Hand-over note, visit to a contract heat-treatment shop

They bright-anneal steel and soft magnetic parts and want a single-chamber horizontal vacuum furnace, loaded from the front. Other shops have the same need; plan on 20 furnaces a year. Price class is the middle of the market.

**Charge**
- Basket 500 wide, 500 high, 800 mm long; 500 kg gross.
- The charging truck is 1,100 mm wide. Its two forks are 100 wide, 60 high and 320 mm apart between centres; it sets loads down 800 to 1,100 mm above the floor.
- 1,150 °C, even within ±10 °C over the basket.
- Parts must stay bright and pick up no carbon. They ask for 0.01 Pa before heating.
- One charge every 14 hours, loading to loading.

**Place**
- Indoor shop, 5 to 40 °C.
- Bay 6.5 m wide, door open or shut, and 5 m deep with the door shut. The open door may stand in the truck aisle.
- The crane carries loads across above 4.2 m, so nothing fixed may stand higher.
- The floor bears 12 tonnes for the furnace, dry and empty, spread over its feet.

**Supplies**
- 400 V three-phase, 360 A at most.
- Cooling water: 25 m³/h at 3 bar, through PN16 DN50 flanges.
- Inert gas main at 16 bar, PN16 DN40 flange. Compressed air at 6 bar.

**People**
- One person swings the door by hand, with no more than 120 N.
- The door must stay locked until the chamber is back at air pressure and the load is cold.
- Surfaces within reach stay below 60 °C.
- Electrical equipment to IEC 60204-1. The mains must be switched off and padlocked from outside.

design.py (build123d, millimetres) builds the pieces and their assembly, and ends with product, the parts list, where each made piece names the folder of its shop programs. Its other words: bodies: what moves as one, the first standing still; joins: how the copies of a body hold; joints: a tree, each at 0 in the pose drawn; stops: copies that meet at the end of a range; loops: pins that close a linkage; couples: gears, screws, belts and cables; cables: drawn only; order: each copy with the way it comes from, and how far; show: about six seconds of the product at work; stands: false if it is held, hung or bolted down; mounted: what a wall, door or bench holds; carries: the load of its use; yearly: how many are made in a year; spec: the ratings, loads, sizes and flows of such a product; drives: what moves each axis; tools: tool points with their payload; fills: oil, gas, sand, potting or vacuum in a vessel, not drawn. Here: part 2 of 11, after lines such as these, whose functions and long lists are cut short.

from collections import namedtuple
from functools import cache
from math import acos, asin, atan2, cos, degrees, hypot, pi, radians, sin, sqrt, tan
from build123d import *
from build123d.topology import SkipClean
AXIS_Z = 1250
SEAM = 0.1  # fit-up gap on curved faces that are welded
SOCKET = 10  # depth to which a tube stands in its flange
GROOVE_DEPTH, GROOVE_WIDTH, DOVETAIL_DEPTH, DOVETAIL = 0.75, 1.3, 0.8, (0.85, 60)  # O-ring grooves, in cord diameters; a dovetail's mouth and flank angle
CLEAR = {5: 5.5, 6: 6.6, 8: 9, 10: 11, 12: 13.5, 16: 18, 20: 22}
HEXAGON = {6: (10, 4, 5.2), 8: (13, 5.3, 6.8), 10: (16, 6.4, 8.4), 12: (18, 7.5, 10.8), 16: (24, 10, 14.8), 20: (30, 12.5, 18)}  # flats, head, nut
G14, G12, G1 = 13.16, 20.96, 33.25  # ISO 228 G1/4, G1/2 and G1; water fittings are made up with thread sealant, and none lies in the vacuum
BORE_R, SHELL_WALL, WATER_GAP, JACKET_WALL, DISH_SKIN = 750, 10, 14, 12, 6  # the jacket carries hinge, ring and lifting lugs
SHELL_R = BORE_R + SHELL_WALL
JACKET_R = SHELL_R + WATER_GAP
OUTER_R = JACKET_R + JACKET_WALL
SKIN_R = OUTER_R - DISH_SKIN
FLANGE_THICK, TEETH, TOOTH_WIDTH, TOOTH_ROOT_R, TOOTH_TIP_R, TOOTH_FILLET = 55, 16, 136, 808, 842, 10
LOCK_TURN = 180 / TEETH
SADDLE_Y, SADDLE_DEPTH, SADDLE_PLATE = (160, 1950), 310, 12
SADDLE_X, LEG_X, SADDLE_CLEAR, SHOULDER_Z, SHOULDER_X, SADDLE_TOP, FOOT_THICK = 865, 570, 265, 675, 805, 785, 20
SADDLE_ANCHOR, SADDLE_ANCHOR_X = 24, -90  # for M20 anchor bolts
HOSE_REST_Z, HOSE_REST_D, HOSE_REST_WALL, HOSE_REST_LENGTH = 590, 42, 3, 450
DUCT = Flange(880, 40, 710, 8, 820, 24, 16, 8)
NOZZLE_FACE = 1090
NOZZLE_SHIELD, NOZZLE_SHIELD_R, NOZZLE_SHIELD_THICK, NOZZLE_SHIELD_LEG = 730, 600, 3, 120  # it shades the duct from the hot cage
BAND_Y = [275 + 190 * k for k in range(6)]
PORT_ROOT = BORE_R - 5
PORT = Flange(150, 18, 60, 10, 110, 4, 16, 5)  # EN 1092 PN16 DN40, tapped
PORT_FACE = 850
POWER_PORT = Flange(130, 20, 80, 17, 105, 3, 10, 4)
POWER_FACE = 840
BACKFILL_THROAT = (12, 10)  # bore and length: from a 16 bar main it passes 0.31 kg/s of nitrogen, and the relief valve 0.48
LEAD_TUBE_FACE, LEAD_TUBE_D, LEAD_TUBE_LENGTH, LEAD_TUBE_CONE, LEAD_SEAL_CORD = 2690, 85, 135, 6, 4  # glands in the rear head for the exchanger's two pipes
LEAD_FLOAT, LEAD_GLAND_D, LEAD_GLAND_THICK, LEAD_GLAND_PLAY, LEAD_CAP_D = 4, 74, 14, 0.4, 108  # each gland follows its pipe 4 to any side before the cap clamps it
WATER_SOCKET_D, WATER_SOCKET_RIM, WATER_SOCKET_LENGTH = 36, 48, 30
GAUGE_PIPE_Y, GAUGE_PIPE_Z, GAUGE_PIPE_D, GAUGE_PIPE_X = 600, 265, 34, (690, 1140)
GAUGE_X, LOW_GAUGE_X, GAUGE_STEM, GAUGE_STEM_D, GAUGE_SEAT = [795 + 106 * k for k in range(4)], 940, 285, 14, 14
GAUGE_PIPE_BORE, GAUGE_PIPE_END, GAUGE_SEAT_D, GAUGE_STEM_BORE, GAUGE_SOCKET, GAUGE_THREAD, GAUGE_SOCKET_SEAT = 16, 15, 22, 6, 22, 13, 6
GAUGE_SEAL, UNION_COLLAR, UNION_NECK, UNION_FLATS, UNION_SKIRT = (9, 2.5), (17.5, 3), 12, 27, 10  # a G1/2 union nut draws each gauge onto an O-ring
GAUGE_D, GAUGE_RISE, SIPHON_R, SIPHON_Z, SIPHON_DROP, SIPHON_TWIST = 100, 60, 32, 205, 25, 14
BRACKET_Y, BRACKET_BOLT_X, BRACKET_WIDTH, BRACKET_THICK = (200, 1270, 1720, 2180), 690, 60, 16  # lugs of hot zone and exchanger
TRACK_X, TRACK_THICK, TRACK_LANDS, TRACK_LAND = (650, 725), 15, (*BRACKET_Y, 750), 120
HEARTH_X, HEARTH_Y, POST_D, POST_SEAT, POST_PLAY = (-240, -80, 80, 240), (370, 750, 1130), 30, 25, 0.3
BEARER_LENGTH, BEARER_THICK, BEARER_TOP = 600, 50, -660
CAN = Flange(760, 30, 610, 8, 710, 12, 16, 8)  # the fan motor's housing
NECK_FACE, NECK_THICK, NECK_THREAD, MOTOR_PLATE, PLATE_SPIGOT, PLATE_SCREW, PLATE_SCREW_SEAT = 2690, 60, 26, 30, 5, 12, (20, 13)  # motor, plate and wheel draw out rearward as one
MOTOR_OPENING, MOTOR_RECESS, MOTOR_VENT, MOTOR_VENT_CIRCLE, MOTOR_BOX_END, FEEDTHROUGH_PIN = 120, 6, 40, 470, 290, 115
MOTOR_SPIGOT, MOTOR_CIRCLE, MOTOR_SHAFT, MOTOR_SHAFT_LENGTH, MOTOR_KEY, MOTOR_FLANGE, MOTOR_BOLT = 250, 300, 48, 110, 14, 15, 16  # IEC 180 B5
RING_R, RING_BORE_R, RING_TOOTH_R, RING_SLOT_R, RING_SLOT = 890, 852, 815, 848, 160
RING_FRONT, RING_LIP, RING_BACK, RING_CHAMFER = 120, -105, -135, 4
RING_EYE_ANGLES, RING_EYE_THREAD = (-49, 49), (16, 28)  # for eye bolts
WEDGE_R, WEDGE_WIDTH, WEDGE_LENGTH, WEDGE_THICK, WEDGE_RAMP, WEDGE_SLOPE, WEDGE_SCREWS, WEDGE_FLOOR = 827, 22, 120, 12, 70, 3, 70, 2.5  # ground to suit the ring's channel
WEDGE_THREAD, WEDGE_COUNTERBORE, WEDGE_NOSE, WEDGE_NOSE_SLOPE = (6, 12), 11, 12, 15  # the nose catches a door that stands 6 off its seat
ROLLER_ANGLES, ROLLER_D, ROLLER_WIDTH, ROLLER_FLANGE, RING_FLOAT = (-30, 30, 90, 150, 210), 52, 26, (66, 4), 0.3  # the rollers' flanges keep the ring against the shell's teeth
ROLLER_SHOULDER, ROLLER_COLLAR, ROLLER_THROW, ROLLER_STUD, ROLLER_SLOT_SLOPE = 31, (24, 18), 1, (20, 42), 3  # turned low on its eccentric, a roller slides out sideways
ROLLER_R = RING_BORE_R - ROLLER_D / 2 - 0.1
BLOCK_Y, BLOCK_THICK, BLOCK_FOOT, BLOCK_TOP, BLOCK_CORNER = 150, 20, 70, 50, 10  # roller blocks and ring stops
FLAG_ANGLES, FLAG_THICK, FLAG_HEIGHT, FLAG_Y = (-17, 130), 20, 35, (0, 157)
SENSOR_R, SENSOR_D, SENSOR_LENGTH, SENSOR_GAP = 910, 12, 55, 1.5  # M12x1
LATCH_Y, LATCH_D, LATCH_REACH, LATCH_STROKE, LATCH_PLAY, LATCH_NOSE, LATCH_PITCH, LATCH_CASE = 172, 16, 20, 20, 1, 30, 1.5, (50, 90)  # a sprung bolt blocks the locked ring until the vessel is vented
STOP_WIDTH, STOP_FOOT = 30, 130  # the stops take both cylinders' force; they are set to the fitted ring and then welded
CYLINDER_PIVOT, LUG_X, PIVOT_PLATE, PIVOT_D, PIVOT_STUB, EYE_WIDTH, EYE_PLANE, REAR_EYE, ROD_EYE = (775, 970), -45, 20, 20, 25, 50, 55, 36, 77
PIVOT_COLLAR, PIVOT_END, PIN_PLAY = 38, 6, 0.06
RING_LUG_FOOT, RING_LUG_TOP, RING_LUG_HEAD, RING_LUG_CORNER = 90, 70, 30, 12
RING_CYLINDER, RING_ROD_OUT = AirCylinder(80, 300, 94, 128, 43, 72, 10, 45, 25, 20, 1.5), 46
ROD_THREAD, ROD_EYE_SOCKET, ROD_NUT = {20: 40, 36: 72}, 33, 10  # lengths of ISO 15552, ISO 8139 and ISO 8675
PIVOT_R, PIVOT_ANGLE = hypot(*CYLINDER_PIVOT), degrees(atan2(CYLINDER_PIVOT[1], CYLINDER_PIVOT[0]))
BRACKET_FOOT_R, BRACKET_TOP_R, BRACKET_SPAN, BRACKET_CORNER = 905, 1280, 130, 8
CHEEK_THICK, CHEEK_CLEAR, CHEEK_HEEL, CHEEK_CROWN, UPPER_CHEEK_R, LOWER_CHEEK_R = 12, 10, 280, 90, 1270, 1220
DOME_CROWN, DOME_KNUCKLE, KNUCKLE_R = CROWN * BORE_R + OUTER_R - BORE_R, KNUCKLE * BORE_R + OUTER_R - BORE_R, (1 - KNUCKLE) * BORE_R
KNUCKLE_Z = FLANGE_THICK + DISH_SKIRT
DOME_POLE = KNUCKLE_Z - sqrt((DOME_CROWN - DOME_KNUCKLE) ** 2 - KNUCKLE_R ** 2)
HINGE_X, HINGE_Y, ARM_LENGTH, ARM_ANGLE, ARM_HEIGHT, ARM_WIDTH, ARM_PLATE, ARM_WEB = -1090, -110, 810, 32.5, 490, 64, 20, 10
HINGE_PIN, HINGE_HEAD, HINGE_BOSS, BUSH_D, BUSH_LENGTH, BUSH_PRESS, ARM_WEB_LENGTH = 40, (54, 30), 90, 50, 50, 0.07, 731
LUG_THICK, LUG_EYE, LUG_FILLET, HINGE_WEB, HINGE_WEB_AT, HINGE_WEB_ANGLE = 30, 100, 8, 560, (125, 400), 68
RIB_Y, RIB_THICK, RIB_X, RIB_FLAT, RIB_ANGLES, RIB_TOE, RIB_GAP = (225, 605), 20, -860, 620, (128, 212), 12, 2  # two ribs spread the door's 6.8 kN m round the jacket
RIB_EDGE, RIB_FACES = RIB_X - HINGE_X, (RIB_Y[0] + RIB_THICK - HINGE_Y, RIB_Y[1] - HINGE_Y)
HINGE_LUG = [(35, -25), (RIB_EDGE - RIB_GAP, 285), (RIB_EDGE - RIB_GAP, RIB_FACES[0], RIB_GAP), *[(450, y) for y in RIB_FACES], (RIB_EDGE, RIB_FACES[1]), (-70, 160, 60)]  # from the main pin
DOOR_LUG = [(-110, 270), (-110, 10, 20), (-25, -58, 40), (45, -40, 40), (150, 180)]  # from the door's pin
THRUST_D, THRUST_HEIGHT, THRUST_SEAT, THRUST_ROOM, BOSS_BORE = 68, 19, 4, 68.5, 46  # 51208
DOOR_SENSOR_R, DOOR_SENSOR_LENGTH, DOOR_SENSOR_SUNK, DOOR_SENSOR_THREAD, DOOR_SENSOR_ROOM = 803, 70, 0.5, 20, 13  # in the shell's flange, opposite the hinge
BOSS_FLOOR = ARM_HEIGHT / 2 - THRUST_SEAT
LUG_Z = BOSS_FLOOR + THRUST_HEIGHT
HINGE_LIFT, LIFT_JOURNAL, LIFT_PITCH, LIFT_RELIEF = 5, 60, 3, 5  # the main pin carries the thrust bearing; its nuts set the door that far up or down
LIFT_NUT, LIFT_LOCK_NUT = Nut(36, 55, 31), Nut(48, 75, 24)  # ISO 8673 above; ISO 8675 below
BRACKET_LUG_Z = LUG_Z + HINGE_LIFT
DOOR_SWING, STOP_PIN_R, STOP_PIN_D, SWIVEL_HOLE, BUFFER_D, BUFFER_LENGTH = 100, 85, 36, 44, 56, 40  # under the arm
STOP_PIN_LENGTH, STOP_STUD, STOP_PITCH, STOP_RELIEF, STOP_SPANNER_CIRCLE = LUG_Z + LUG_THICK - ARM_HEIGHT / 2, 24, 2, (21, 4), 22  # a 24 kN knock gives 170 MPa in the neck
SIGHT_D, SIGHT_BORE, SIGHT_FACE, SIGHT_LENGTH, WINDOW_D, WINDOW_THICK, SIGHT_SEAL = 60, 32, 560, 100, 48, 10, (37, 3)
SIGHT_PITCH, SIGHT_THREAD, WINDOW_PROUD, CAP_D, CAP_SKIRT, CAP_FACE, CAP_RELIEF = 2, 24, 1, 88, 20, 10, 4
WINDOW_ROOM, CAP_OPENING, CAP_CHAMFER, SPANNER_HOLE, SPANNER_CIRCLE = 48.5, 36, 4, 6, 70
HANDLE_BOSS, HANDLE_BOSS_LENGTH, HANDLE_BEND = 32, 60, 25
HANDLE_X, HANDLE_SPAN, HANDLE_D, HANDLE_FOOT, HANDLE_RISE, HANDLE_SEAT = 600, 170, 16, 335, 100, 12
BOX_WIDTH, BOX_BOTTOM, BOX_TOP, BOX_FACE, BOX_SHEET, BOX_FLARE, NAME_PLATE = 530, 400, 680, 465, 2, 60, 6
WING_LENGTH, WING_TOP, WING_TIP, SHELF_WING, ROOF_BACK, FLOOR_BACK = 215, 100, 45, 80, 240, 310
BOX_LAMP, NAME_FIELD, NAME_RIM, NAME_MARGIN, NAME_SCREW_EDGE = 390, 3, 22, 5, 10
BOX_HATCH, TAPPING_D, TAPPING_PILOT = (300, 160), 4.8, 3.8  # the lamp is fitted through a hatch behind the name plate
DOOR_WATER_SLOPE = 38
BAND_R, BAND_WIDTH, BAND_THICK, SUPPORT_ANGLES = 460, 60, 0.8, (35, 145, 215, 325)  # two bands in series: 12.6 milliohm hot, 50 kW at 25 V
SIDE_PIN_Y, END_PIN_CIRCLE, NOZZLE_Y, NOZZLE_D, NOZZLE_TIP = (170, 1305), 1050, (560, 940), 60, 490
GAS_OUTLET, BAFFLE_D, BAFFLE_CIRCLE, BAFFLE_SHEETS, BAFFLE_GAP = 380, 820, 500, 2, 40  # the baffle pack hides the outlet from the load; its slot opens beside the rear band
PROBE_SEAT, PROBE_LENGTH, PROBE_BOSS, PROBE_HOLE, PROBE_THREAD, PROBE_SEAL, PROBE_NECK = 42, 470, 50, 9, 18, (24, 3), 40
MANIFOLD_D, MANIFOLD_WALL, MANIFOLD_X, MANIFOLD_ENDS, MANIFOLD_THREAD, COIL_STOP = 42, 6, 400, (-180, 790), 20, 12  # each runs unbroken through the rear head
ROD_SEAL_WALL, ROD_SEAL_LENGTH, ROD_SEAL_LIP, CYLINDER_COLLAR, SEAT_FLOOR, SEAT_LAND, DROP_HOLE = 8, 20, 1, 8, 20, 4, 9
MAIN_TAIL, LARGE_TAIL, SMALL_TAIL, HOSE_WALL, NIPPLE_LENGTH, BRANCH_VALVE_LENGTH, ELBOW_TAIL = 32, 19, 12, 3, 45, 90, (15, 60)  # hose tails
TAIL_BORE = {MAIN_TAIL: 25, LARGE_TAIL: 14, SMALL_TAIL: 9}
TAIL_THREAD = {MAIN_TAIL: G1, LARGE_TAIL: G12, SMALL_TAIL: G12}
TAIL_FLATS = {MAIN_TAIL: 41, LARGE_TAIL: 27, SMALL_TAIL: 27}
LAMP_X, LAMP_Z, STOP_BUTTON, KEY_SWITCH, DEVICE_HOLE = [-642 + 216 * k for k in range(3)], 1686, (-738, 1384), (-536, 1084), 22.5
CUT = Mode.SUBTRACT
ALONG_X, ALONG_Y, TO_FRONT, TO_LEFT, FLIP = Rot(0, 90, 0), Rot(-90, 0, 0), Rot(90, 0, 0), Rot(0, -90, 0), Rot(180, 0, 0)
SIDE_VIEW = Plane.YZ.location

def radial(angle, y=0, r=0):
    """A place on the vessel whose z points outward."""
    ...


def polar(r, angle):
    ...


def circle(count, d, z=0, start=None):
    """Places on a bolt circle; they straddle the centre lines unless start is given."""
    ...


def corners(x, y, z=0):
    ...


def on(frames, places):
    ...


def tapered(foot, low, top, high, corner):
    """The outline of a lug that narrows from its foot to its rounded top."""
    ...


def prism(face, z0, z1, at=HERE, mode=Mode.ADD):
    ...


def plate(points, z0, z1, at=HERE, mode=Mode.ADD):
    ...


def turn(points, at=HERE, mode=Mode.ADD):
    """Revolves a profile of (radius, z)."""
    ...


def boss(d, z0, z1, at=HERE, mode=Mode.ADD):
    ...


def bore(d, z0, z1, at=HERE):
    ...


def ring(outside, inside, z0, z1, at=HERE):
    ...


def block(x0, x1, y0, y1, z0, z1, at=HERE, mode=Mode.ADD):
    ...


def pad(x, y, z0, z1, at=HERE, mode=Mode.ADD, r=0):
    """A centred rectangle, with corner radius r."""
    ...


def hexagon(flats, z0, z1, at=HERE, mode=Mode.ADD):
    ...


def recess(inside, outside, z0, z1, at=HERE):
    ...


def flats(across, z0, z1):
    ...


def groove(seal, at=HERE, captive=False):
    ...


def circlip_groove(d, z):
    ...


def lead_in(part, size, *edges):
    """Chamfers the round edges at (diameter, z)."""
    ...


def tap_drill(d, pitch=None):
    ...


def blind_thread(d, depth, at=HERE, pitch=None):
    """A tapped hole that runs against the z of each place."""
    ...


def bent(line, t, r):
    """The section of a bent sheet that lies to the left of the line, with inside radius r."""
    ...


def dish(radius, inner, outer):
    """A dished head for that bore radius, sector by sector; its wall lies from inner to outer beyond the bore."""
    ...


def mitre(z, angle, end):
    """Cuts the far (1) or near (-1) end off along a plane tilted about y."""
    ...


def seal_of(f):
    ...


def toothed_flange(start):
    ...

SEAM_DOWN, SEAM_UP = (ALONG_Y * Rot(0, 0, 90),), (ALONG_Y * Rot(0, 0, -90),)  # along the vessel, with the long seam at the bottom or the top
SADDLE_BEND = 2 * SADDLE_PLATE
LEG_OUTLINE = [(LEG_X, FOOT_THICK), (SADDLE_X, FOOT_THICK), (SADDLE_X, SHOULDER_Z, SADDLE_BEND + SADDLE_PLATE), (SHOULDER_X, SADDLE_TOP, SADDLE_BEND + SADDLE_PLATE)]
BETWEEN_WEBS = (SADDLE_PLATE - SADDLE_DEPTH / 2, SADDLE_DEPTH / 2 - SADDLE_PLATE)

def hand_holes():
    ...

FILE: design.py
@cache
def make_saddle_side():
    tip = sqrt((OUTER_R + SEAM) ** 2 - (AXIS_Z - SADDLE_TOP) ** 2)
    with BuildPart() as part:
        plate(bent([*[p[:2] for p in LEG_OUTLINE[1:]], (tip, SADDLE_TOP)], SADDLE_PLATE, SADDLE_BEND), *BETWEEN_WEBS, [TO_FRONT])
    return part.part


@cache
def make_saddle_soffit():
    with BuildPart() as part:
        plate(bent([(-LEG_X, FOOT_THICK), (-LEG_X, SADDLE_CLEAR), (LEG_X, SADDLE_CLEAR), (LEG_X, FOOT_THICK)], SADDLE_PLATE, 2 * SADDLE_BEND), *BETWEEN_WEBS, [TO_FRONT])
        hand_holes()
    return part.part


@cache
def make_rear_leg_plate():
    with BuildPart() as part:
        block(LEG_X, LEG_X + SADDLE_PLATE, *BETWEEN_WEBS, FOOT_THICK, AXIS_Z - sqrt((OUTER_R + SEAM) ** 2 - LEG_X ** 2))
        hand_holes()
    return part.part


@cache
def make_hose_rest():
    with BuildPart() as part:
        ring(HOSE_REST_D, HOSE_REST_D - 2 * HOSE_REST_WALL, 0, HOSE_REST_LENGTH)
    return part.part


@cache
def make_saddle_foot():
    with BuildPart() as part:
        pad(SADDLE_X - LEG_X, SADDLE_DEPTH, 0, FOOT_THICK)
        bore(SADDLE_ANCHOR, 0, FOOT_THICK, [Pos(SADDLE_ANCHOR_X, 0)])
    return part.part


@cache
def make_nozzle_neck():
    with BuildPart() as part:
        ring(DUCT.tube, DUCT.tube - 2 * DUCT.wall, 0, NOZZLE_FACE - DUCT.thick + SOCKET)
        bore(2 * PORT_ROOT, -DUCT.rim, DUCT.rim, SEAM_DOWN)
    return part.part


@cache
def make_nozzle_shield():
    """Four legs stand square on the vessel's wall, and the gas passes between them."""
    half = NOZZLE_SHIELD / 2
    x, z = polar(BORE_R - SEAM, degrees(atan2(NOZZLE_SHIELD_R, half)))
    with BuildPart() as part:
        plate(bent([(-x, z), (-half, NOZZLE_SHIELD_R), (half, NOZZLE_SHIELD_R), (x, z)], NOZZLE_SHIELD_THICK, NOZZLE_SHIELD_THICK), -half, half, [TO_FRONT])
        block(half - 10, BORE_R, NOZZLE_SHIELD_LEG - half, half - NOZZLE_SHIELD_LEG, 0, BORE_R, circle(2, 0, start=0), CUT)
    return part.part


def port(f, length):
    with BuildPart() as part:
        turn([(f.tube / 2 - f.wall, 0), (f.rim / 2, 0), (f.rim / 2, -f.thick), (f.tube / 2, -f.thick, 3), (f.tube / 2, -length), (f.tube / 2 - f.wall, -length)])
        lead_in(part, 1, (f.rim, 0), (f.rim, -f.thick), (f.tube, -length), (f.tube - 2 * f.wall, 0))
        groove(seal_of(f))
        bore(f.bolt, -f.thick, 0, circle(f.count, f.circle))
    return part.part


@cache
def make_flanged_port():
    return port(PORT, PORT_FACE - PORT_ROOT)


@cache
def make_backfill_port():
    foot = PORT_ROOT - PORT_FACE
    with BuildPart() as part:
        add(make_flanged_port())
        ring(PORT.tube - PORT.wall, BACKFILL_THROAT[0], foot, foot + BACKFILL_THROAT[1])
    return part.part


@cache
def make_probe_neck():
    foot = PORT_ROOT - PORT_FACE - PROBE_SEAT
    with BuildPart() as part:
        ring(PROBE_NECK, tap_drill(G12), foot, 0)
        lead_in(part, 1, (PROBE_NECK, 0), (PROBE_NECK, foot))
        bore(G12, -PROBE_THREAD, 0)
        groove(PROBE_SEAL)
    return part.part


@cache
def make_power_port():
    return port(POWER_PORT, POWER_FACE - PORT_ROOT)


@cache
def make_water_socket():
    with BuildPart() as part:
        boss(WATER_SOCKET_RIM, DISH_SKIN - WATER_SOCKET_LENGTH, 0)
        ring(WATER_SOCKET_D, G12, -WATER_SOCKET_LENGTH, 0)
        lead_in(part, 1, (WATER_SOCKET_RIM, 0), (WATER_SOCKET_D, -WATER_SOCKET_LENGTH))
    return part.part


LEAD_SEAL, LEAD_TUBE_BORE, LEAD_GLAND_BORE = (MANIFOLD_D, LEAD_SEAL_CORD), MANIFOLD_D + 2 * LEAD_FLOAT, MANIFOLD_D + LEAD_GLAND_PLAY
LEAD_FACE_SEAL = seal_of(POWER_PORT)
LEAD_SEAL_ROOM = (MANIFOLD_D + 1.6 * LEAD_SEAL_CORD, GROOVE_WIDTH * LEAD_SEAL_CORD)  # it squeezes the cord by a fifth
LEAD_SEAL_FLANKS = [(LEAD_GLAND_THICK + s * LEAD_SEAL_ROOM[1]) / 2 for s in (-1, 1)]


@cache
def make_water_lead_tube():
    """The manifold passes it without touching; the gland seals on its end."""
    with BuildPart() as part:
        ring(LEAD_TUBE_D, LEAD_TUBE_BORE, -LEAD_TUBE_LENGTH, 0)
        lead_in(part, 1.5, (LEAD_TUBE_D, 0), (LEAD_TUBE_D, -LEAD_TUBE_LENGTH))
        lead_in(part, LEAD_TUBE_CONE, (LEAD_TUBE_BORE, -LEAD_TUBE_LENGTH))
        groove(LEAD_FACE_SEAL)
    return part.part


@cache
def make_lead_tube_gland():
    with BuildPart() as part:
        ring(LEAD_GLAND_D, LEAD_GLAND_BORE, 0, LEAD_GLAND_THICK)
        lead_in(part, 0.5, (LEAD_GLAND_BORE, 0), (LEAD_GLAND_BORE, LEAD_GLAND_THICK))
        bore(LEAD_SEAL_ROOM[0], *LEAD_SEAL_FLANKS)
    return part.part


GAUGE_SEATS = [Pos(x, 0, GAUGE_SEAT) for x in (*GAUGE_X, LOW_GAUGE_X)]


@cache
def make_gauge_pipe():
    with BuildPart() as part:
        boss(GAUGE_PIPE_D, *GAUGE_PIPE_X, [ALONG_X])
        bore(GAUGE_PIPE_BORE, GAUGE_PIPE_X[0], GAUGE_PIPE_X[1] - GAUGE_PIPE_END, [ALONG_X])
        bore(GAUGE_SEAT_D, 0, GAUGE_PIPE_D, GAUGE_SEATS)
        bore(GAUGE_STEM_BORE, -GAUGE_SEAT, 0, GAUGE_SEATS)
    return part.part


def stem_length(height):
    """Of the tube under a socket whose top stands that high."""
    return height - GAUGE_SOCKET + GAUGE_SOCKET_SEAT


SIPHON_EXIT = Pos(-2 * SIPHON_R, 0) * Pos(*polar(2 * SIPHON_R, -SIPHON_TWIST))


@cache
def make_gauge_stem():
    """Its pigtail keeps hot gas from the gauge; the second half turn is twisted to pass the first leg."""
    low, back = SIPHON_Z - SIPHON_DROP, -2 * SIPHON_R
    foot, top = (SIPHON_EXIT.position + Vector(0, 0, z) for z in (low, stem_length(GAUGE_STEM)))
    with BuildPart() as part:
        with BuildLine():
            Line((0, 0, 0), (0, 0, SIPHON_Z))
            TangentArc((0, 0, SIPHON_Z), (back, 0, SIPHON_Z), tangent=(0, 0, 1))
            Line((back, 0, SIPHON_Z), (back, 0, low))
            TangentArc((back, 0, low), foot, tangent=(0, 0, -1))
            Line(foot, top)
        with BuildSketch():
            Circle(GAUGE_STEM_D / 2)
            Circle(GAUGE_STEM_BORE / 2, mode=CUT)
        sweep()
    return part.part


@cache
def make_gauge_socket():
    with BuildPart() as part:
        ring(G12, GAUGE_STEM_BORE, -GAUGE_SOCKET, 0)
        bore(GAUGE_STEM_D + SEAM, -GAUGE_SOCKET, GAUGE_SOCKET_SEAT - GAUGE_SOCKET)
        lead_in(part, 1, (G12, 0), (G12, -GAUGE_SOCKET))
        groove(GAUGE_SEAL)
    return part.part


DIAL = (Pos(0, 0, GAUGE_RISE) * TO_FRONT,)


def gauge_case(shank):
    pad(15, 15, shank, GAUGE_RISE)
    boss(40, 0, 12, DIAL)
    boss(GAUGE_D, 12, 52, DIAL)
    bore(GAUGE_D - 14, 41, 52, DIAL)
    block(32, 40, -0.6, 0.6, 40.7, 41, on(DIAL, [Rot(0, 0, 27 * k - 45) for k in range(11)]), CUT)
    boss(26, 41, 50, DIAL)
    plate([(0, -5), (38, 0), (0, 5)], 43, 44, on(DIAL, [Rot(0, 0, a) for a in (40, 140, 270)]))  # pointer and contact arms
    bore(4, -11, 20)


@cache
def make_gauge_case():
    with BuildPart() as part:
        boss(UNION_COLLAR[0], 0, UNION_COLLAR[1])
        boss(UNION_NECK, 0, 20)
        gauge_case(20)
    return part.part


@cache
def make_gauge_nut():
    with BuildPart() as part:
        hexagon(UNION_FLATS, -UNION_SKIRT, 2 * UNION_COLLAR[1])
        bore(G12, -UNION_SKIRT, UNION_COLLAR[1])
        bore(UNION_NECK + 0.4, 0, 2 * UNION_COLLAR[1])
    return part.part


@cache
def make_water_gauge():
    with BuildPart() as part:
        boss(G14, -11, 0)
        gauge_case(0)
    return part.part


TRACK_HOLES = [Pos(BRACKET_BOLT_X, y, TRACK_THICK / 2) for y in BRACKET_Y]


@cache
def make_zone_track():
    """Hot zone and exchanger slide in on two of these; the gas passes between their welded lands."""
    wall, half = sqrt(BORE_R ** 2 - (BRACKET_THICK / 2 + TRACK_THICK) ** 2), TRACK_LAND / 2
    edge = [p for y in sorted(TRACK_LANDS) for p in ((TRACK_X[1], y - half, 10), (wall, y - half), (wall, y + half), (TRACK_X[1], y + half, 10))]
    with BuildPart() as part:
        plate([(TRACK_X[0], edge[0][1], 20), *edge[1:-1], (TRACK_X[0], edge[-1][1], 20)], -TRACK_THICK / 2, TRACK_THICK / 2)
        bore(12, -TRACK_THICK, 0, TRACK_HOLES)
    return part.part


@cache
def make_hearth_bearer():
    with BuildPart() as part:
        boss(2 * (BORE_R - SEAM), -BEARER_THICK / 2, BEARER_THICK / 2, [ALONG_Y])
        pad(BEARER_LENGTH, BEARER_THICK, -BORE_R - 1, BEARER_TOP, mode=Mode.INTERSECT)
        bore(POST_D + POST_PLAY, BEARER_TOP - POST_SEAT, BEARER_TOP, [Pos(x, 0) for x in HEARTH_X])
    return part.part


PLATE_SCREWS, SPIGOT_D = circle(4, CAN.circle, start=0), CAN.tube - 2 * CAN.wall - 0.3


@cache
def make_motor_plate():
    """Four sunk screws hold it while the can is off; the can's bolts go through it."""
    front = MOTOR_PLATE + PLATE_SPIGOT
    with BuildPart() as part:
        boss(CAN.rim, 0, MOTOR_PLATE)
        ring(SPIGOT_D, MOTOR_OPENING, 0, front)
        bore(MOTOR_SPIGOT, 0, MOTOR_RECESS)
        lead_in(part, 1, (MOTOR_SPIGOT, 0), (SPIGOT_D, front))
        groove(seal_of(CAN), [FLIP])
        bore(MOTOR_BOLT, 0, front, circle(4, MOTOR_CIRCLE))
        bore(MOTOR_VENT, 0, front, circle(4, MOTOR_VENT_CIRCLE, start=0))  # the motor's room is pumped with the vessel
        bore(CLEAR[CAN.bolt], 0, MOTOR_PLATE, circle(CAN.count, CAN.circle))
        bore(CLEAR[PLATE_SCREW], 0, MOTOR_PLATE, PLATE_SCREWS)
        bore(PLATE_SCREW_SEAT[0], 0, PLATE_SCREW_SEAT[1], PLATE_SCREWS)
    return part.part


@cache
def make_neck_flange():
    """A pad welded into both rear dishes; the fan wheel passes its bore."""
    with BuildPart() as part:
        ring(CAN.rim, CAN.tube - 2 * CAN.wall, -NECK_THICK, 0)
        lead_in(part, 1, (CAN.tube - 2 * CAN.wall, 0))
        groove(seal_of(CAN))
        blind_thread(CAN.bolt, NECK_THREAD, circle(CAN.count, CAN.circle))
        blind_thread(PLATE_SCREW, NECK_THREAD, PLATE_SCREWS)
    return part.part


# Lock ring
RING_CHANNEL = (-FLANGE_THICK - 0.2, FLANGE_THICK + WEDGE_THICK + 0.05)
RING_SLOTS = circle(TEETH, 0, start=0)
RING_SLOT_OUTLINE = [(SKIN_R, -RING_SLOT / 2), (RING_SLOT_R, -RING_SLOT / 2, TOOTH_FILLET), (RING_SLOT_R, RING_SLOT / 2, TOOTH_FILLET), (SKIN_R, RING_SLOT / 2)]
RING_EYES = [Pos(*polar((RING_R + RING_SLOT_R) / 2, a), RING_FRONT) for a in RING_EYE_ANGLES]


@cache
def make_lock_ring():
    with BuildPart() as part:
        ring(2 * RING_R, 2 * RING_TOOTH_R, RING_BACK, RING_FRONT)
        bore(2 * RING_BORE_R, *RING_CHANNEL)
        bore(2 * RING_BORE_R, RING_BACK, RING_LIP)  # the rollers' track
        lead_in(part, RING_CHAMFER, (2 * RING_R, RING_FRONT))
        lead_in(part, 1, (2 * RING_BORE_R, RING_BACK))
        plate(RING_SLOT_OUTLINE, RING_BACK, RING_FRONT, RING_SLOTS, CUT)
        blind_thread(*RING_EYE_THREAD, RING_EYES)
    return part.part


WEDGES = circle(TEETH, 2 * WEDGE_R, FLANGE_THICK)
WEDGE_HOLES = [Pos(0, y * WEDGE_SCREWS / 2) for y in (-1, 1)]
WEDGE_KNEES = [(WEDGE_RAMP - WEDGE_LENGTH / 2, WEDGE_THICK), (WEDGE_NOSE - WEDGE_LENGTH / 2, WEDGE_THICK - (WEDGE_RAMP - WEDGE_NOSE) * tan(radians(WEDGE_SLOPE)))]


@cache
def make_wedge():
    half = WEDGE_LENGTH / 2
    with BuildPart() as part:
        plate([(-half, 0), (half, 0), (half, WEDGE_THICK), *WEDGE_KNEES, (-half, WEDGE_KNEES[1][1] - WEDGE_NOSE * tan(radians(WEDGE_NOSE_SLOPE)))],
              -WEDGE_WIDTH / 2, WEDGE_WIDTH / 2, [SIDE_VIEW])
        bore(CLEAR[6], 0, WEDGE_THICK, WEDGE_HOLES)
        bore(WEDGE_COUNTERBORE, WEDGE_FLOOR, WEDGE_THICK, WEDGE_HOLES)
    return part.part


@cache
def make_ring_lug():
    outline = tapered(RING_LUG_FOOT, RING_BORE_R, RING_LUG_TOP, CYLINDER_PIVOT[1] + RING_LUG_HEAD, RING_LUG_CORNER)
    with BuildPart() as part:
        plate(outline, -PIVOT_PLATE, 0, [Pos(LUG_X, 0)])
        bore(2 * (RING_R + SEAM), -PIVOT_PLATE, 0)
        bore(PIVOT_STUB, -PIVOT_PLATE, 0, [Pos(LUG_X, CYLINDER_PIVOT[1])])
    return part.part


@cache
def make_ring_flag():
    with BuildPart() as part:
        block(-FLAG_THICK / 2, FLAG_THICK / 2, *FLAG_Y, 0, FLAG_HEIGHT)
    return part.part


STOP_SENSOR = Pos(FLAG_THICK / 2 + STOP_WIDTH, 0, SENSOR_R) * ALONG_X


@cache
def make_ring_stop():
    face, top = FLAG_THICK / 2, RING_R + FLAG_HEIGHT
    with BuildPart() as part:
        plate([(face, SHELL_R), (face + STOP_FOOT, SHELL_R), (face + STOP_FOOT, OUTER_R), (face + STOP_WIDTH, RING_R), (face + STOP_WIDTH, top), (face, top)],
              -BLOCK_THICK / 2, BLOCK_THICK / 2, [TO_FRONT])
        bore(2 * (OUTER_R + SEAM), -BLOCK_THICK, BLOCK_THICK, SEAM_DOWN)
        bore(SENSOR_D, -STOP_WIDTH, 0, [STOP_SENSOR])
    return part.part


def sensor(length, grip):
    with BuildPart() as part:
        boss(SENSOR_D, 0, length)
        hexagon(17, grip, grip + 4)
    return part.part


@cache
def make_ring_sensor():
    return sensor(SENSOR_LENGTH, STOP_WIDTH - SENSOR_GAP)


@cache
def make_door_sensor():
    return sensor(DOOR_SENSOR_LENGTH, FLANGE_THICK - DOOR_SENSOR_SUNK)


LATCH_SEAT = Pos(0, BLOCK_THICK / 2, SENSOR_R) * ALONG_Y


@cache
def make_latch_bracket():
    with BuildPart() as part:
        plate(tapered(STOP_FOOT, JACKET_R, 2 * LATCH_NOSE, SENSOR_R + LATCH_NOSE, BLOCK_CORNER), -BLOCK_THICK / 2, BLOCK_THICK / 2, [TO_FRONT])
        bore(2 * (OUTER_R + SEAM), -BLOCK_THICK, BLOCK_THICK, SEAM_DOWN)
        bore(LATCH_NOSE, -BLOCK_THICK, 0, [LATCH_SEAT])
    return part.part


@cache
def make_latch_solenoid():
    with BuildPart() as part:
        boss(LATCH_NOSE, -BLOCK_THICK, 0)
        boss(LATCH_CASE[0], 0, LATCH_CASE[1])
        flats(46, 0, 12)
        bore(LATCH_D + 0.1, -BLOCK_THICK, 20)
        bore(24.1, 20, 60 + LATCH_STROKE)
    return part.part


@cache
def make_latch_bolt():
    with BuildPart() as part:
        boss(LATCH_D, -BLOCK_THICK - LATCH_REACH, 20)
        boss(24, 20, 60)
        lead_in(part, 1, (LATCH_D, -BLOCK_THICK - LATCH_REACH))
    return part.part


ROLLER_SLOT = Pos(ROLLER_THROW, 0, ROLLER_R) * Rot(0, ROLLER_SLOT_SLOPE, 0) * TO_FRONT


@cache
def make_roller_block():
    with BuildPart() as part:
        plate(tapered(BLOCK_FOOT, JACKET_R, BLOCK_TOP, RING_BORE_R, BLOCK_CORNER), -BLOCK_THICK / 2, BLOCK_THICK / 2, [TO_FRONT])
        bore(2 * (OUTER_R + SEAM), -BLOCK_THICK, BLOCK_THICK, SEAM_DOWN)
        with BuildSketch(Plane(ROLLER_SLOT)), Locations((BLOCK_FOOT / 2, 0)):
            SlotCenterToCenter(BLOCK_FOOT, ROLLER_COLLAR[0] + 2 * SEAM)
        extrude(amount=BLOCK_THICK, both=True, mode=CUT)
    return part.part


@cache
def make_ring_roller():
    face = BLOCK_Y - BLOCK_THICK / 2 + RING_BACK - RING_FLOAT
    with BuildPart() as part:
        boss(ROLLER_STUD[0], -ROLLER_STUD[1], 0)
        boss(ROLLER_COLLAR[0], -ROLLER_COLLAR[1], 0, [Pos(ROLLER_THROW, 0)])
        boss(ROLLER_SHOULDER, 0, face)
        boss(ROLLER_FLANGE[0], face - ROLLER_FLANGE[1], face)
        boss(ROLLER_D, face, ROLLER_WIDTH)
        hexagon(8, -ROLLER_STUD[1], 6 - ROLLER_STUD[1], mode=CUT)
    return part.part


PIVOT_SHOULDER, PIVOT_CLIP = (EYE_PLANE + s * (EYE_WIDTH / 2 + 0.5) for s in (-1, 1))


@cache
def make_pivot_pin():
    with BuildPart() as part:
        boss(PIVOT_STUB - SEAM, -PIVOT_PLATE, 0)
        boss(PIVOT_COLLAR, 0, PIVOT_SHOULDER)
        boss(PIVOT_D - PIN_PLAY, 0, PIVOT_CLIP + PIVOT_END)
        lead_in(part, 1, (PIVOT_STUB - SEAM, -PIVOT_PLATE), (PIVOT_COLLAR, PIVOT_SHOULDER), (PIVOT_D - PIN_PLAY, PIVOT_CLIP + PIVOT_END))
        circlip_groove(PIVOT_D, PIVOT_CLIP)
    return part.part


def air_ports(c):
    end = -c.closed - c.stroke
    front, rear = (Pos(0, c.square / 2, z) * ALONG_Y for z in (-c.cap / 2, end + c.cap / 2))
    return [front, Pos(0, 0, end) * FLIP if c.end_port else rear]


def cylinder_body(c):
    """A tie-rod air cylinder: its front face on z = 0, the rod toward +z, the ports toward +y."""
    length = c.closed + c.stroke
    pad(c.square, c.square, -c.cap, 0, r=c.square / 10)
    pad(c.square, c.square, -length, c.cap - length, r=c.square / 10)
    boss(c.bore * 1.1, c.cap - length, -c.cap)
    boss(c.screw, c.cap - length, -c.cap, corners(c.screws, c.screws))
    boss(c.collar, 0, CYLINDER_COLLAR)
    boss(20, 0, 18, air_ports(c))  # flow controls with push-in fittings
    bore(c.bore, c.cap - length, -c.cap)
    bore(c.rod + 0.1, -c.cap, CYLINDER_COLLAR)
    bore(c.screw, -1.6 * c.screw, 0, corners(c.screws, c.screws))


def cylinder_rod(c, out):
    """Piston and rod, drawn in; the rod's shoulder stands out before the front face."""
    back = c.cap - c.closed - c.stroke
    boss(c.bore - 0.1, back, -c.cap - c.stroke)
    boss(c.rod, back, out)
    boss(c.thread, out, out + ROD_THREAD[c.thread])


@cache
def make_ring_cylinder():
    end = -RING_CYLINDER.closed - RING_CYLINDER.stroke
    eye = [Pos(0, 0, end - REAR_EYE) * ALONG_X]
    with BuildPart() as part:
        cylinder_body(RING_CYLINDER)
        pad(44, EYE_WIDTH, end - REAR_EYE, end)
        boss(44, -EYE_WIDTH / 2, EYE_WIDTH / 2, eye)
        bore(PIVOT_D, -EYE_WIDTH, EYE_WIDTH, eye)
    return part.part


@cache
def make_ring_cylinder_rod():
    with BuildPart() as part:
        cylinder_rod(RING_CYLINDER, RING_ROD_OUT)
    return part.part


@cache
def make_rod_eye():
    eye = [Pos(0, 0, ROD_EYE) * ALONG_X]
    with BuildPart() as part:
        boss(34, 0, ROD_EYE)
        ring(50, PIVOT_D, -EYE_WIDTH / 2, EYE_WIDTH / 2, eye)
        bore(RING_CYLINDER.thread, 0, ROD_EYE_SOCKET)
    return part.part


@cache
def make_rod_nut():
    with BuildPart() as part:
        hexagon(HEXAGON[RING_CYLINDER.thread][0], 0, ROD_NUT)
        bore(RING_CYLINDER.thread, 0, ROD_NUT)
    return part.part


@cache
def make_cylinder_bracket():
    with BuildPart() as part:
        plate(tapered(BRACKET_SPAN, BRACKET_FOOT_R, BRACKET_SPAN, BRACKET_TOP_R, BRACKET_CORNER), -PIVOT_PLATE, 0)
        bore(PIVOT_STUB, -PIVOT_PLATE, 0, [Pos(0, PIVOT_R)])
    return part.part


@cache
def make_upper_cheek():
    foot, behind = sqrt(OUTER_R ** 2 - (BRACKET_SPAN / 2 - CHEEK_THICK) ** 2), CHEEK_CLEAR - RING_BACK
    with BuildPart() as part:
        plate([(behind, foot), (CHEEK_HEEL, foot), (CHEEK_HEEL, BRACKET_FOOT_R), (CHEEK_CROWN, UPPER_CHEEK_R), (PIVOT_PLATE, UPPER_CHEEK_R),
               (PIVOT_PLATE, BRACKET_FOOT_R), (behind, BRACKET_FOOT_R, CHEEK_CLEAR)], -CHEEK_THICK / 2, CHEEK_THICK / 2, [SIDE_VIEW])
    return part.part


@cache
def make_lower_cheek():
    with BuildPart() as part:
        block(-CHEEK_THICK / 2, CHEEK_THICK / 2, PIVOT_PLATE, SADDLE_Y[0], BRACKET_FOOT_R, LOWER_CHEEK_R)
    return part.part


# Door
def dome(r):
    """How far the door's skin stands before the seal at that radius."""
    if r < KNUCKLE_R * DOME_CROWN / (DOME_CROWN - DOME_KNUCKLE):
        return DOME_POLE + sqrt(DOME_CROWN ** 2 - r ** 2)
    return KNUCKLE_Z + sqrt(DOME_KNUCKLE ** 2 - (r - KNUCKLE_R) ** 2)


DOOR_WATER = on(circle(2, 2 * KNUCKLE_R, KNUCKLE_Z, -90), [Rot(0, 90 - DOOR_WATER_SLOPE, 0) * Pos(0, 0, DOME_KNUCKLE - DISH_SKIN)])


@cache
def make_door_flange():
    with BuildPart() as part:
        toothed_flange(LOCK_TURN)
        blind_thread(*WEDGE_THREAD, on(WEDGES, WEDGE_HOLES))
    return part.part


@cache
def make_door_inner_dish():
    with SkipClean(), BuildPart() as part:
        dish(BORE_R, 0, SHELL_WALL)
        bore(SIGHT_D + 2 * SEAM, 0, BORE_R)
    return part.part


@cache
def make_door_outer_dish():
    with SkipClean(), BuildPart() as part:
        dish(BORE_R, SKIN_R - BORE_R, OUTER_R - BORE_R)
        bore(SIGHT_D + 2 * SEAM, 0, BORE_R)
        bore(WATER_SOCKET_D + 2 * SEAM, -10, 20, on([Pos(0, 0, -FLANGE_THICK)], DOOR_WATER))
    return part.part


WINDOW_SEAT = WINDOW_PROUD - WINDOW_THICK


@cache
def make_sight_port():
    with BuildPart() as part:
        ring(SIGHT_D, SIGHT_BORE, -SIGHT_LENGTH, 0)
        bore(WINDOW_ROOM, WINDOW_SEAT, 0)
        lead_in(part, 1.5, (SIGHT_D, 0), (SIGHT_D, -SIGHT_LENGTH))
        lead_in(part, 0.5, (WINDOW_ROOM, 0))
        groove(SIGHT_SEAL, [Pos(0, 0, WINDOW_SEAT)])
    return part.part


@cache
def make_sight_window():
    with BuildPart() as part:
        boss(WINDOW_D, 0, WINDOW_THICK)
    return part.part


Cap = namedtuple("Cap", "d thread skirt opening spanner_circle")
SIGHT_CAP, LEAD_CAP = Cap(CAP_D, SIGHT_D, CAP_SKIRT, CAP_OPENING, SPANNER_CIRCLE), Cap(LEAD_CAP_D, LEAD_TUBE_D, CAP_SKIRT + LEAD_GLAND_THICK - 2, LEAD_TUBE_BORE + 2, 80)


def screw_cap(c):
    with BuildPart() as part:
        ring(c.d, c.opening, -c.skirt, CAP_FACE)
        bore(c.thread, -c.skirt, WINDOW_PROUD)
        bore(c.thread + 0.5, WINDOW_PROUD - CAP_RELIEF, WINDOW_PROUD)
        lead_in(part, CAP_CHAMFER, (c.d, CAP_FACE), (c.opening, CAP_FACE))
        lead_in(part, 1, (c.d, -c.skirt))
        bore(SPANNER_HOLE, -SPANNER_HOLE, 0, circle(4, c.spanner_circle, CAP_FACE))
    return part.part


@cache
def make_sight_cap():
    return screw_cap(SIGHT_CAP)


@cache
def make_lead_tube_cap():
    return screw_cap(LEAD_CAP)


HANDLE_R = hypot(HANDLE_X, HANDLE_SPAN / 2)
HANDLE_ROOT, HANDLE_SLOPE = dome(HANDLE_R) - HANDLE_FOOT, degrees(atan2(HANDLE_R, dome(HANDLE_R) - DOME_POLE))

@cache
def make_handle_boss():
    with BuildPart() as part:
        boss(HANDLE_BOSS, -HANDLE_BOSS_LENGTH, 0)
        bore(HANDLE_D + 2 * SEAM, -HANDLE_SEAT, 0)
        mitre(HANDLE_ROOT, HANDLE_SLOPE, -1)
    return part.part


@cache
def make_door_handle():
    half = HANDLE_SPAN / 2
    with BuildPart() as part:
        with BuildLine():
            FilletPolyline((0, -half, -HANDLE_SEAT), (0, -half, HANDLE_RISE), (0, half, HANDLE_RISE), (0, half, -HANDLE_SEAT), radius=HANDLE_BEND)
        with BuildSketch(Plane((0, -half, -HANDLE_SEAT))):
            Circle(HANDLE_D / 2)
        sweep()
    return part.part


NAME_SIZE = (BOX_WIDTH - 2 * NAME_MARGIN, BOX_TOP - BOX_BOTTOM)
NAME_SCREWS = corners(*[side - 2 * NAME_SCREW_EDGE for side in NAME_SIZE])
NAME_CENTRE = Pos(0, (BOX_BOTTOM + BOX_TOP) / 2, BOX_FACE)


@cache
def make_name_box():
    wing = Pos(BOX_WIDTH / 2, 0, BOX_FACE) * Rot(0, BOX_FLARE, 0)
    pole = (wing.inverse() * Pos(0, 0, DOME_POLE)).position
    reach, drop = polar(WING_LENGTH - 5, BOX_FLARE)
    with BuildPart() as part:
        plate(bent([(BOX_WIDTH / 2 + reach, BOX_FACE - drop), (BOX_WIDTH / 2, BOX_FACE), (0, BOX_FACE)], BOX_SHEET, BOX_SHEET), -BOX_TOP, -BOX_BOTTOM, [TO_FRONT])
        plate([(WING_LENGTH, BOX_BOTTOM + WING_TIP), (WING_LENGTH, BOX_TOP + 5), (WING_TOP, BOX_TOP + 5)], -5, 5, [wing], CUT)
        bore(2 * sqrt(DOME_CROWN ** 2 - (pole.Z + BOX_SHEET) ** 2), -2.5, 0.5, [wing * Pos(pole.X, pole.Y)])  # scribed to the dome
        mirror(about=Plane.YZ)
        pad(*BOX_HATCH, -BOX_SHEET, 0, [NAME_CENTRE], CUT, NAME_RIM)
        bore(TAPPING_PILOT, -BOX_SHEET, 0, on([NAME_CENTRE], NAME_SCREWS))
    return part.part


def box_shelf(height, back):
    """A plate between the name box and the dome, scribed to the dome over 2 x back."""
    front, half = BOX_FACE - BOX_SHEET, BOX_WIDTH / 2 - 2.5
    reach, drop = polar(SHELF_WING, BOX_FLARE)
    edge = [(back * k / 8, dome(hypot(back * k / 8, height))) for k in range(-8, 9)]
    with BuildSketch() as outline:
        with BuildLine():
            Polyline(edge[-1], (half + reach, front - drop), (half, front), (-half, front), (-half - reach, front - drop), edge[0])
            Spline(*edge)
        make_face()
    prism(outline.sketch, -BOX_SHEET, 0)


@cache
def make_name_box_roof():
    with BuildPart() as part:
        box_shelf(BOX_TOP - BOX_SHEET, ROOF_BACK)
        bore(DEVICE_HOLE, -BOX_SHEET, 0, [Pos(0, BOX_LAMP)])
    return part.part


@cache
def make_name_box_floor():
    with BuildPart() as part:
        box_shelf(BOX_BOTTOM, FLOOR_BACK)
    return part.part


@cache
def make_name_plate():
    with BuildPart() as part:
        pad(*NAME_SIZE, 0, NAME_PLATE, r=4)
        pad(*[side - 2 * NAME_RIM for side in NAME_SIZE], NAME_PLATE - NAME_FIELD, NAME_PLATE, mode=CUT, r=8)
        bore(CLEAR[5], 0, NAME_PLATE, NAME_SCREWS)
    return part.part


@cache
def make_door_lamp():
    with BuildPart() as part:
        turn([(0, -20), (11, -20), (11, 0), (45, 0), (45, 14), (34, 16), (34, 58, 24), (0, 58)])
    return part.part


@cache
def make_panel_nut():
    with BuildPart() as part:
        hexagon(27, 0, 6)
        bore(22, 0, 6)
    return part.part


ELBOW_OUTLET = Pos(0, 0, ELBOW_TAIL[0]) * ALONG_X


@cache
def make_hose_elbow(tail):
    with BuildPart() as part:
        boss(G12, -14, 0)
        pad(27, 27, 0, 29, r=4)
        boss(tail, 0, ELBOW_TAIL[1], [ELBOW_OUTLET])
        bore(15, -14, 24)
        bore(TAIL_BORE[tail], 0, ELBOW_TAIL[1], [ELBOW_OUTLET])
    return part.part


@cache
def make_hose_nipple(tail):
    with BuildPart() as part:
        boss(TAIL_THREAD[tail], -12, 0)
        hexagon(TAIL_FLATS[tail], 0, 8)
        boss(tail, 8, NIPPLE_LENGTH)
        bore(TAIL_BORE[tail], -12, NIPPLE_LENGTH)
    return part.part


@cache
def make_drain_plug():
    with BuildPart() as part:
        boss(G12, -14, 0)
        boss(26, 0, 4)
        hexagon(19, 4, 12)
    return part.part


# Hinge: the arm's x runs from the main pin to the door's pin
ARM = Pos(HINGE_X, HINGE_Y) * Rot(0, 0, -ARM_ANGLE)
ARM_ENDS = [Pos(), Pos(ARM_LENGTH, 0)]
ARM_STOPS = [Pos(STOP_PIN_R, 0), Pos(ARM_LENGTH - STOP_PIN_R, 0)]
GREASE_POINT = Pos(0, HINGE_BOSS / 2) * ALONG_Y


def hinge_lug(hole):
    stop = Rot(0, 0, -ARM_ANGLE - DOOR_SWING)
    horn = [tuple((stop * Pos(r, -BUFFER_D / 2)).position)[:2] for r in (STOP_PIN_R + 10, 30)]
    with BuildPart(mode=Mode.PRIVATE) as part:
        plate(HINGE_LUG + horn, 0, LUG_THICK)
        ring(LUG_EYE, hole, 0, LUG_THICK)
        fillet(part.edges().filter_by(Axis.Z).sort_by_distance((*horn[1], 0))[0], LUG_FILLET)
        bore(2 * (OUTER_R + SEAM), 0, RIB_FACES[1], [Pos(-HINGE_X, 0, -BRACKET_LUG_Z) * ALONG_Y])
    return part.part


@cache
def make_hinge_lug():
    return hinge_lug(HINGE_PIN)


@cache
def make_lower_hinge_lug():
    with BuildPart() as part:
        mirror(hinge_lug(LIFT_JOURNAL), about=Plane.XY)
    return part.part


@cache
def make_hinge_web():
    with BuildPart() as part:
        pad(HINGE_WEB, 2 * BRACKET_LUG_Z, -ARM_PLATE / 2, ARM_PLATE / 2)
    return part.part


@cache
def make_hinge_rib():
    upper, lower = (polar(OUTER_R + RIB_TOE, a) for a in RIB_ANGLES)
    with BuildPart() as part:
        plate([(0, 0), upper, (*polar(-RIB_X, 145), 300), (RIB_X, RIB_FLAT / 2), (RIB_X, -RIB_FLAT / 2), lower], -RIB_THICK, 0)
        bore(2 * (OUTER_R + SEAM), -RIB_THICK, 0)
    return part.part


@cache
def make_door_lug():
    with BuildPart() as part:
        plate(DOOR_LUG, -LUG_THICK / 2, LUG_THICK / 2, [Pos((ARM * ARM_ENDS[1]).position)])
        bore(2 * sqrt(DOME_CROWN ** 2 - LUG_Z ** 2), -LUG_THICK, LUG_THICK, [Pos(0, -DOME_POLE)])
        bore(HINGE_PIN, -LUG_THICK, LUG_THICK, [ARM * ARM_ENDS[1]])
        bore(SWIVEL_HOLE, -LUG_THICK, LUG_THICK, [ARM * ARM_STOPS[1]])
    return part.part


@cache
def make_arm_boss():
    with BuildPart() as part:
        ring(HINGE_BOSS, BOSS_BORE, -ARM_HEIGHT / 2, ARM_HEIGHT / 2)
        bore(THRUST_ROOM, BOSS_FLOOR, ARM_HEIGHT / 2, [Pos(), FLIP])
        bore(BUSH_D, BOSS_FLOOR - BUSH_LENGTH, ARM_HEIGHT / 2, [Pos(), FLIP])
        bore(8, -HINGE_BOSS / 2, 0, [GREASE_POINT])
    return part.part


@cache
def make_grease_nipple():
    with BuildPart() as part:  # DIN 71412 A, M8x1
        turn([(0, -5.5), (3.4, -5.5), (4, -4.9), (4, 0), (3, 3), (2.45, 4.4), (2.45, 5.8), (3.25, 6.8), (3.25, 7.9), (1.6, 10.5), (0, 10.5)])
        with BuildSketch():
            RegularPolygon(4.5, 6, major_radius=False, rotation=30)
        extrude(amount=3)
        bore(2, 10, 10.5)
        with Locations((0, 0, 9.6)):
            Sphere(0.9)  # the ball that closes it
        bore(2.5, -5.5, 3)
    return part.part


@cache
def make_arm_plate():
    with BuildPart() as part:
        block(0, ARM_LENGTH, -ARM_WIDTH / 2, ARM_WIDTH / 2, 0, ARM_PLATE)
        bore(HINGE_BOSS + 2 * SEAM, 0, ARM_PLATE, ARM_ENDS)
        bore(STOP_STUD, 0, ARM_PLATE, ARM_STOPS)  # for the stop pins below, for eye bolts above
    return part.part


STOP_SPANNER_HOLES = circle(2, STOP_SPANNER_CIRCLE, STOP_PIN_LENGTH)


@cache
def make_stop_pin():
    with BuildPart() as part:
        boss(STOP_PIN_D, 0, STOP_PIN_LENGTH)
        boss(STOP_STUD, -ARM_PLATE - STOP_RELIEF[1], 0)
        lead_in(part, 2, (STOP_PIN_D, STOP_PIN_LENGTH), (STOP_STUD, -ARM_PLATE - STOP_RELIEF[1]))
        recess(STOP_RELIEF[0], STOP_PIN_D, -STOP_RELIEF[1], 0)
        bore(SPANNER_HOLE, -SPANNER_HOLE, 0, STOP_SPANNER_HOLES)
    return part.part


@cache
def make_door_buffer():
    with BuildPart() as part:
        ring(BUFFER_D, STOP_PIN_D + SEAM, STOP_PIN_LENGTH - BUFFER_LENGTH, STOP_PIN_LENGTH)
    return part.part


@cache
def make_arm_web():
    with BuildPart() as part:
        pad(ARM_WEB_LENGTH, ARM_HEIGHT - 2 * ARM_PLATE, -ARM_WEB / 2, ARM_WEB / 2)
    return part.part


BUSH_BORE = HINGE_PIN + BUSH_PRESS  # it closes by as much when the bush is pressed in
GREASE_GROOVE = (HINGE_PIN + 2, BUSH_LENGTH / 2 - 1.5, BUSH_LENGTH / 2 + 1.5)


@cache
def make_hinge_bush():
    with BuildPart() as part:
        ring(BUSH_D + BUSH_PRESS, BUSH_BORE, 0, BUSH_LENGTH - 0.5)
        lead_in(part, 1, (BUSH_D + BUSH_PRESS, 0), (BUSH_BORE, 0), (BUSH_BORE, BUSH_LENGTH - 0.5))
        bore(*GREASE_GROOVE)
    return part.part


@cache
def make_hinge_spacer():
    with BuildPart() as part:
        ring(THRUST_D, HINGE_PIN + 0.5, 0, THRUST_HEIGHT - 0.5)
        chamfer(part.edges().filter_by(GeomType.CIRCLE), 0.5)
    return part.part


HINGE_CLIP = -LUG_Z - LUG_THICK - 2


@cache
def make_hinge_pin():
    top = LUG_Z + LUG_THICK
    r, head, crown = (HINGE_PIN - PIN_PLAY) / 2, HINGE_HEAD[0] / 2, top + HINGE_HEAD[1]
    with BuildPart() as part:
        turn([(0, HINGE_CLIP - 8), (r - 2, HINGE_CLIP - 8), (r, HINGE_CLIP - 4), (r, LUG_Z), (r + 0.05, LUG_Z + 1), (r + 0.05, top),
              (head, top), (head, crown - 4), (head - 4, crown), (0, crown)])
        circlip_groove(HINGE_PIN, HINGE_CLIP)
    return part.part


LIFT_NUT_Z = BRACKET_LUG_Z + LUG_THICK
LIFT_SHOULDER = LIFT_NUT_Z - HINGE_LIFT - 1
LIFT_ENDS = [(nut.d, side, side * (LIFT_NUT_Z + nut.height + HINGE_LIFT + LIFT_PITCH)) for nut, side in ((LIFT_NUT, 1), (LIFT_LOCK_NUT, -1))]
LIFT_SPANNER_HOLES = on([Pos(0, 0, LIFT_ENDS[1][2]) * FLIP], circle(2, STOP_SPANNER_CIRCLE))


@cache
def make_main_hinge_pin():
    """It goes in from below and slides in both lugs; the thrust bearing stands on its journal."""
    with BuildPart() as part:
        boss(HINGE_PIN - PIN_PLAY, -LUG_Z, LIFT_SHOULDER)
        boss(LIFT_JOURNAL - PIN_PLAY, -LIFT_SHOULDER, -LUG_Z)
        lead_in(part, 1, (HINGE_PIN - PIN_PLAY, LIFT_SHOULDER), (LIFT_JOURNAL - PIN_PLAY, -LUG_Z))
        for d, side, end in LIFT_ENDS:
            boss(d, *sorted((side * LIFT_SHOULDER, end)))
            lead_in(part, LIFT_PITCH, (d, end))
            recess(d - 1.5 * LIFT_PITCH, d + 1, side * LIFT_SHOULDER, side * (LIFT_SHOULDER + LIFT_RELIEF))
        bore(SPANNER_HOLE, -SPANNER_HOLE, 0, LIFT_SPANNER_HOLES)
    return part.part


@cache
def make_fine_nut(nut):
    with BuildPart() as part:
        hexagon(nut.flats, 0, nut.height)
        bore(nut.d, 0, nut.height)
    return part.part


@cache
def make_thrust_bearing_seat():
    with BuildPart() as part:
        ring(THRUST_D, HINGE_PIN + 2, 0, 12)
    return part.part


@cache
def make_thrust_bearing_race():
    with BuildPart() as part:
        ring(THRUST_D, HINGE_PIN, 12, THRUST_HEIGHT)
    return part.part


# Hot zone
SUPPORTS = [radial(a, y) for y in BAND_Y for a in SUPPORT_ANGLES]
SIDE_PINS = [radial(30 + 60 * k, y) for y in SIDE_PIN_Y for k in range(6)]
GAS_NOZZLES = [radial(22.5 + 45 * k, y) for y in NOZZLE_Y for k in range(8)]
END_PINS = circle(6, END_PIN_CIRCLE, start=0)
BAFFLE_PINS = circle(3, BAFFLE_CIRCLE, start=90)
POSTS = [Pos(x, y) for x in HEARTH_X for y in HEARTH_Y]
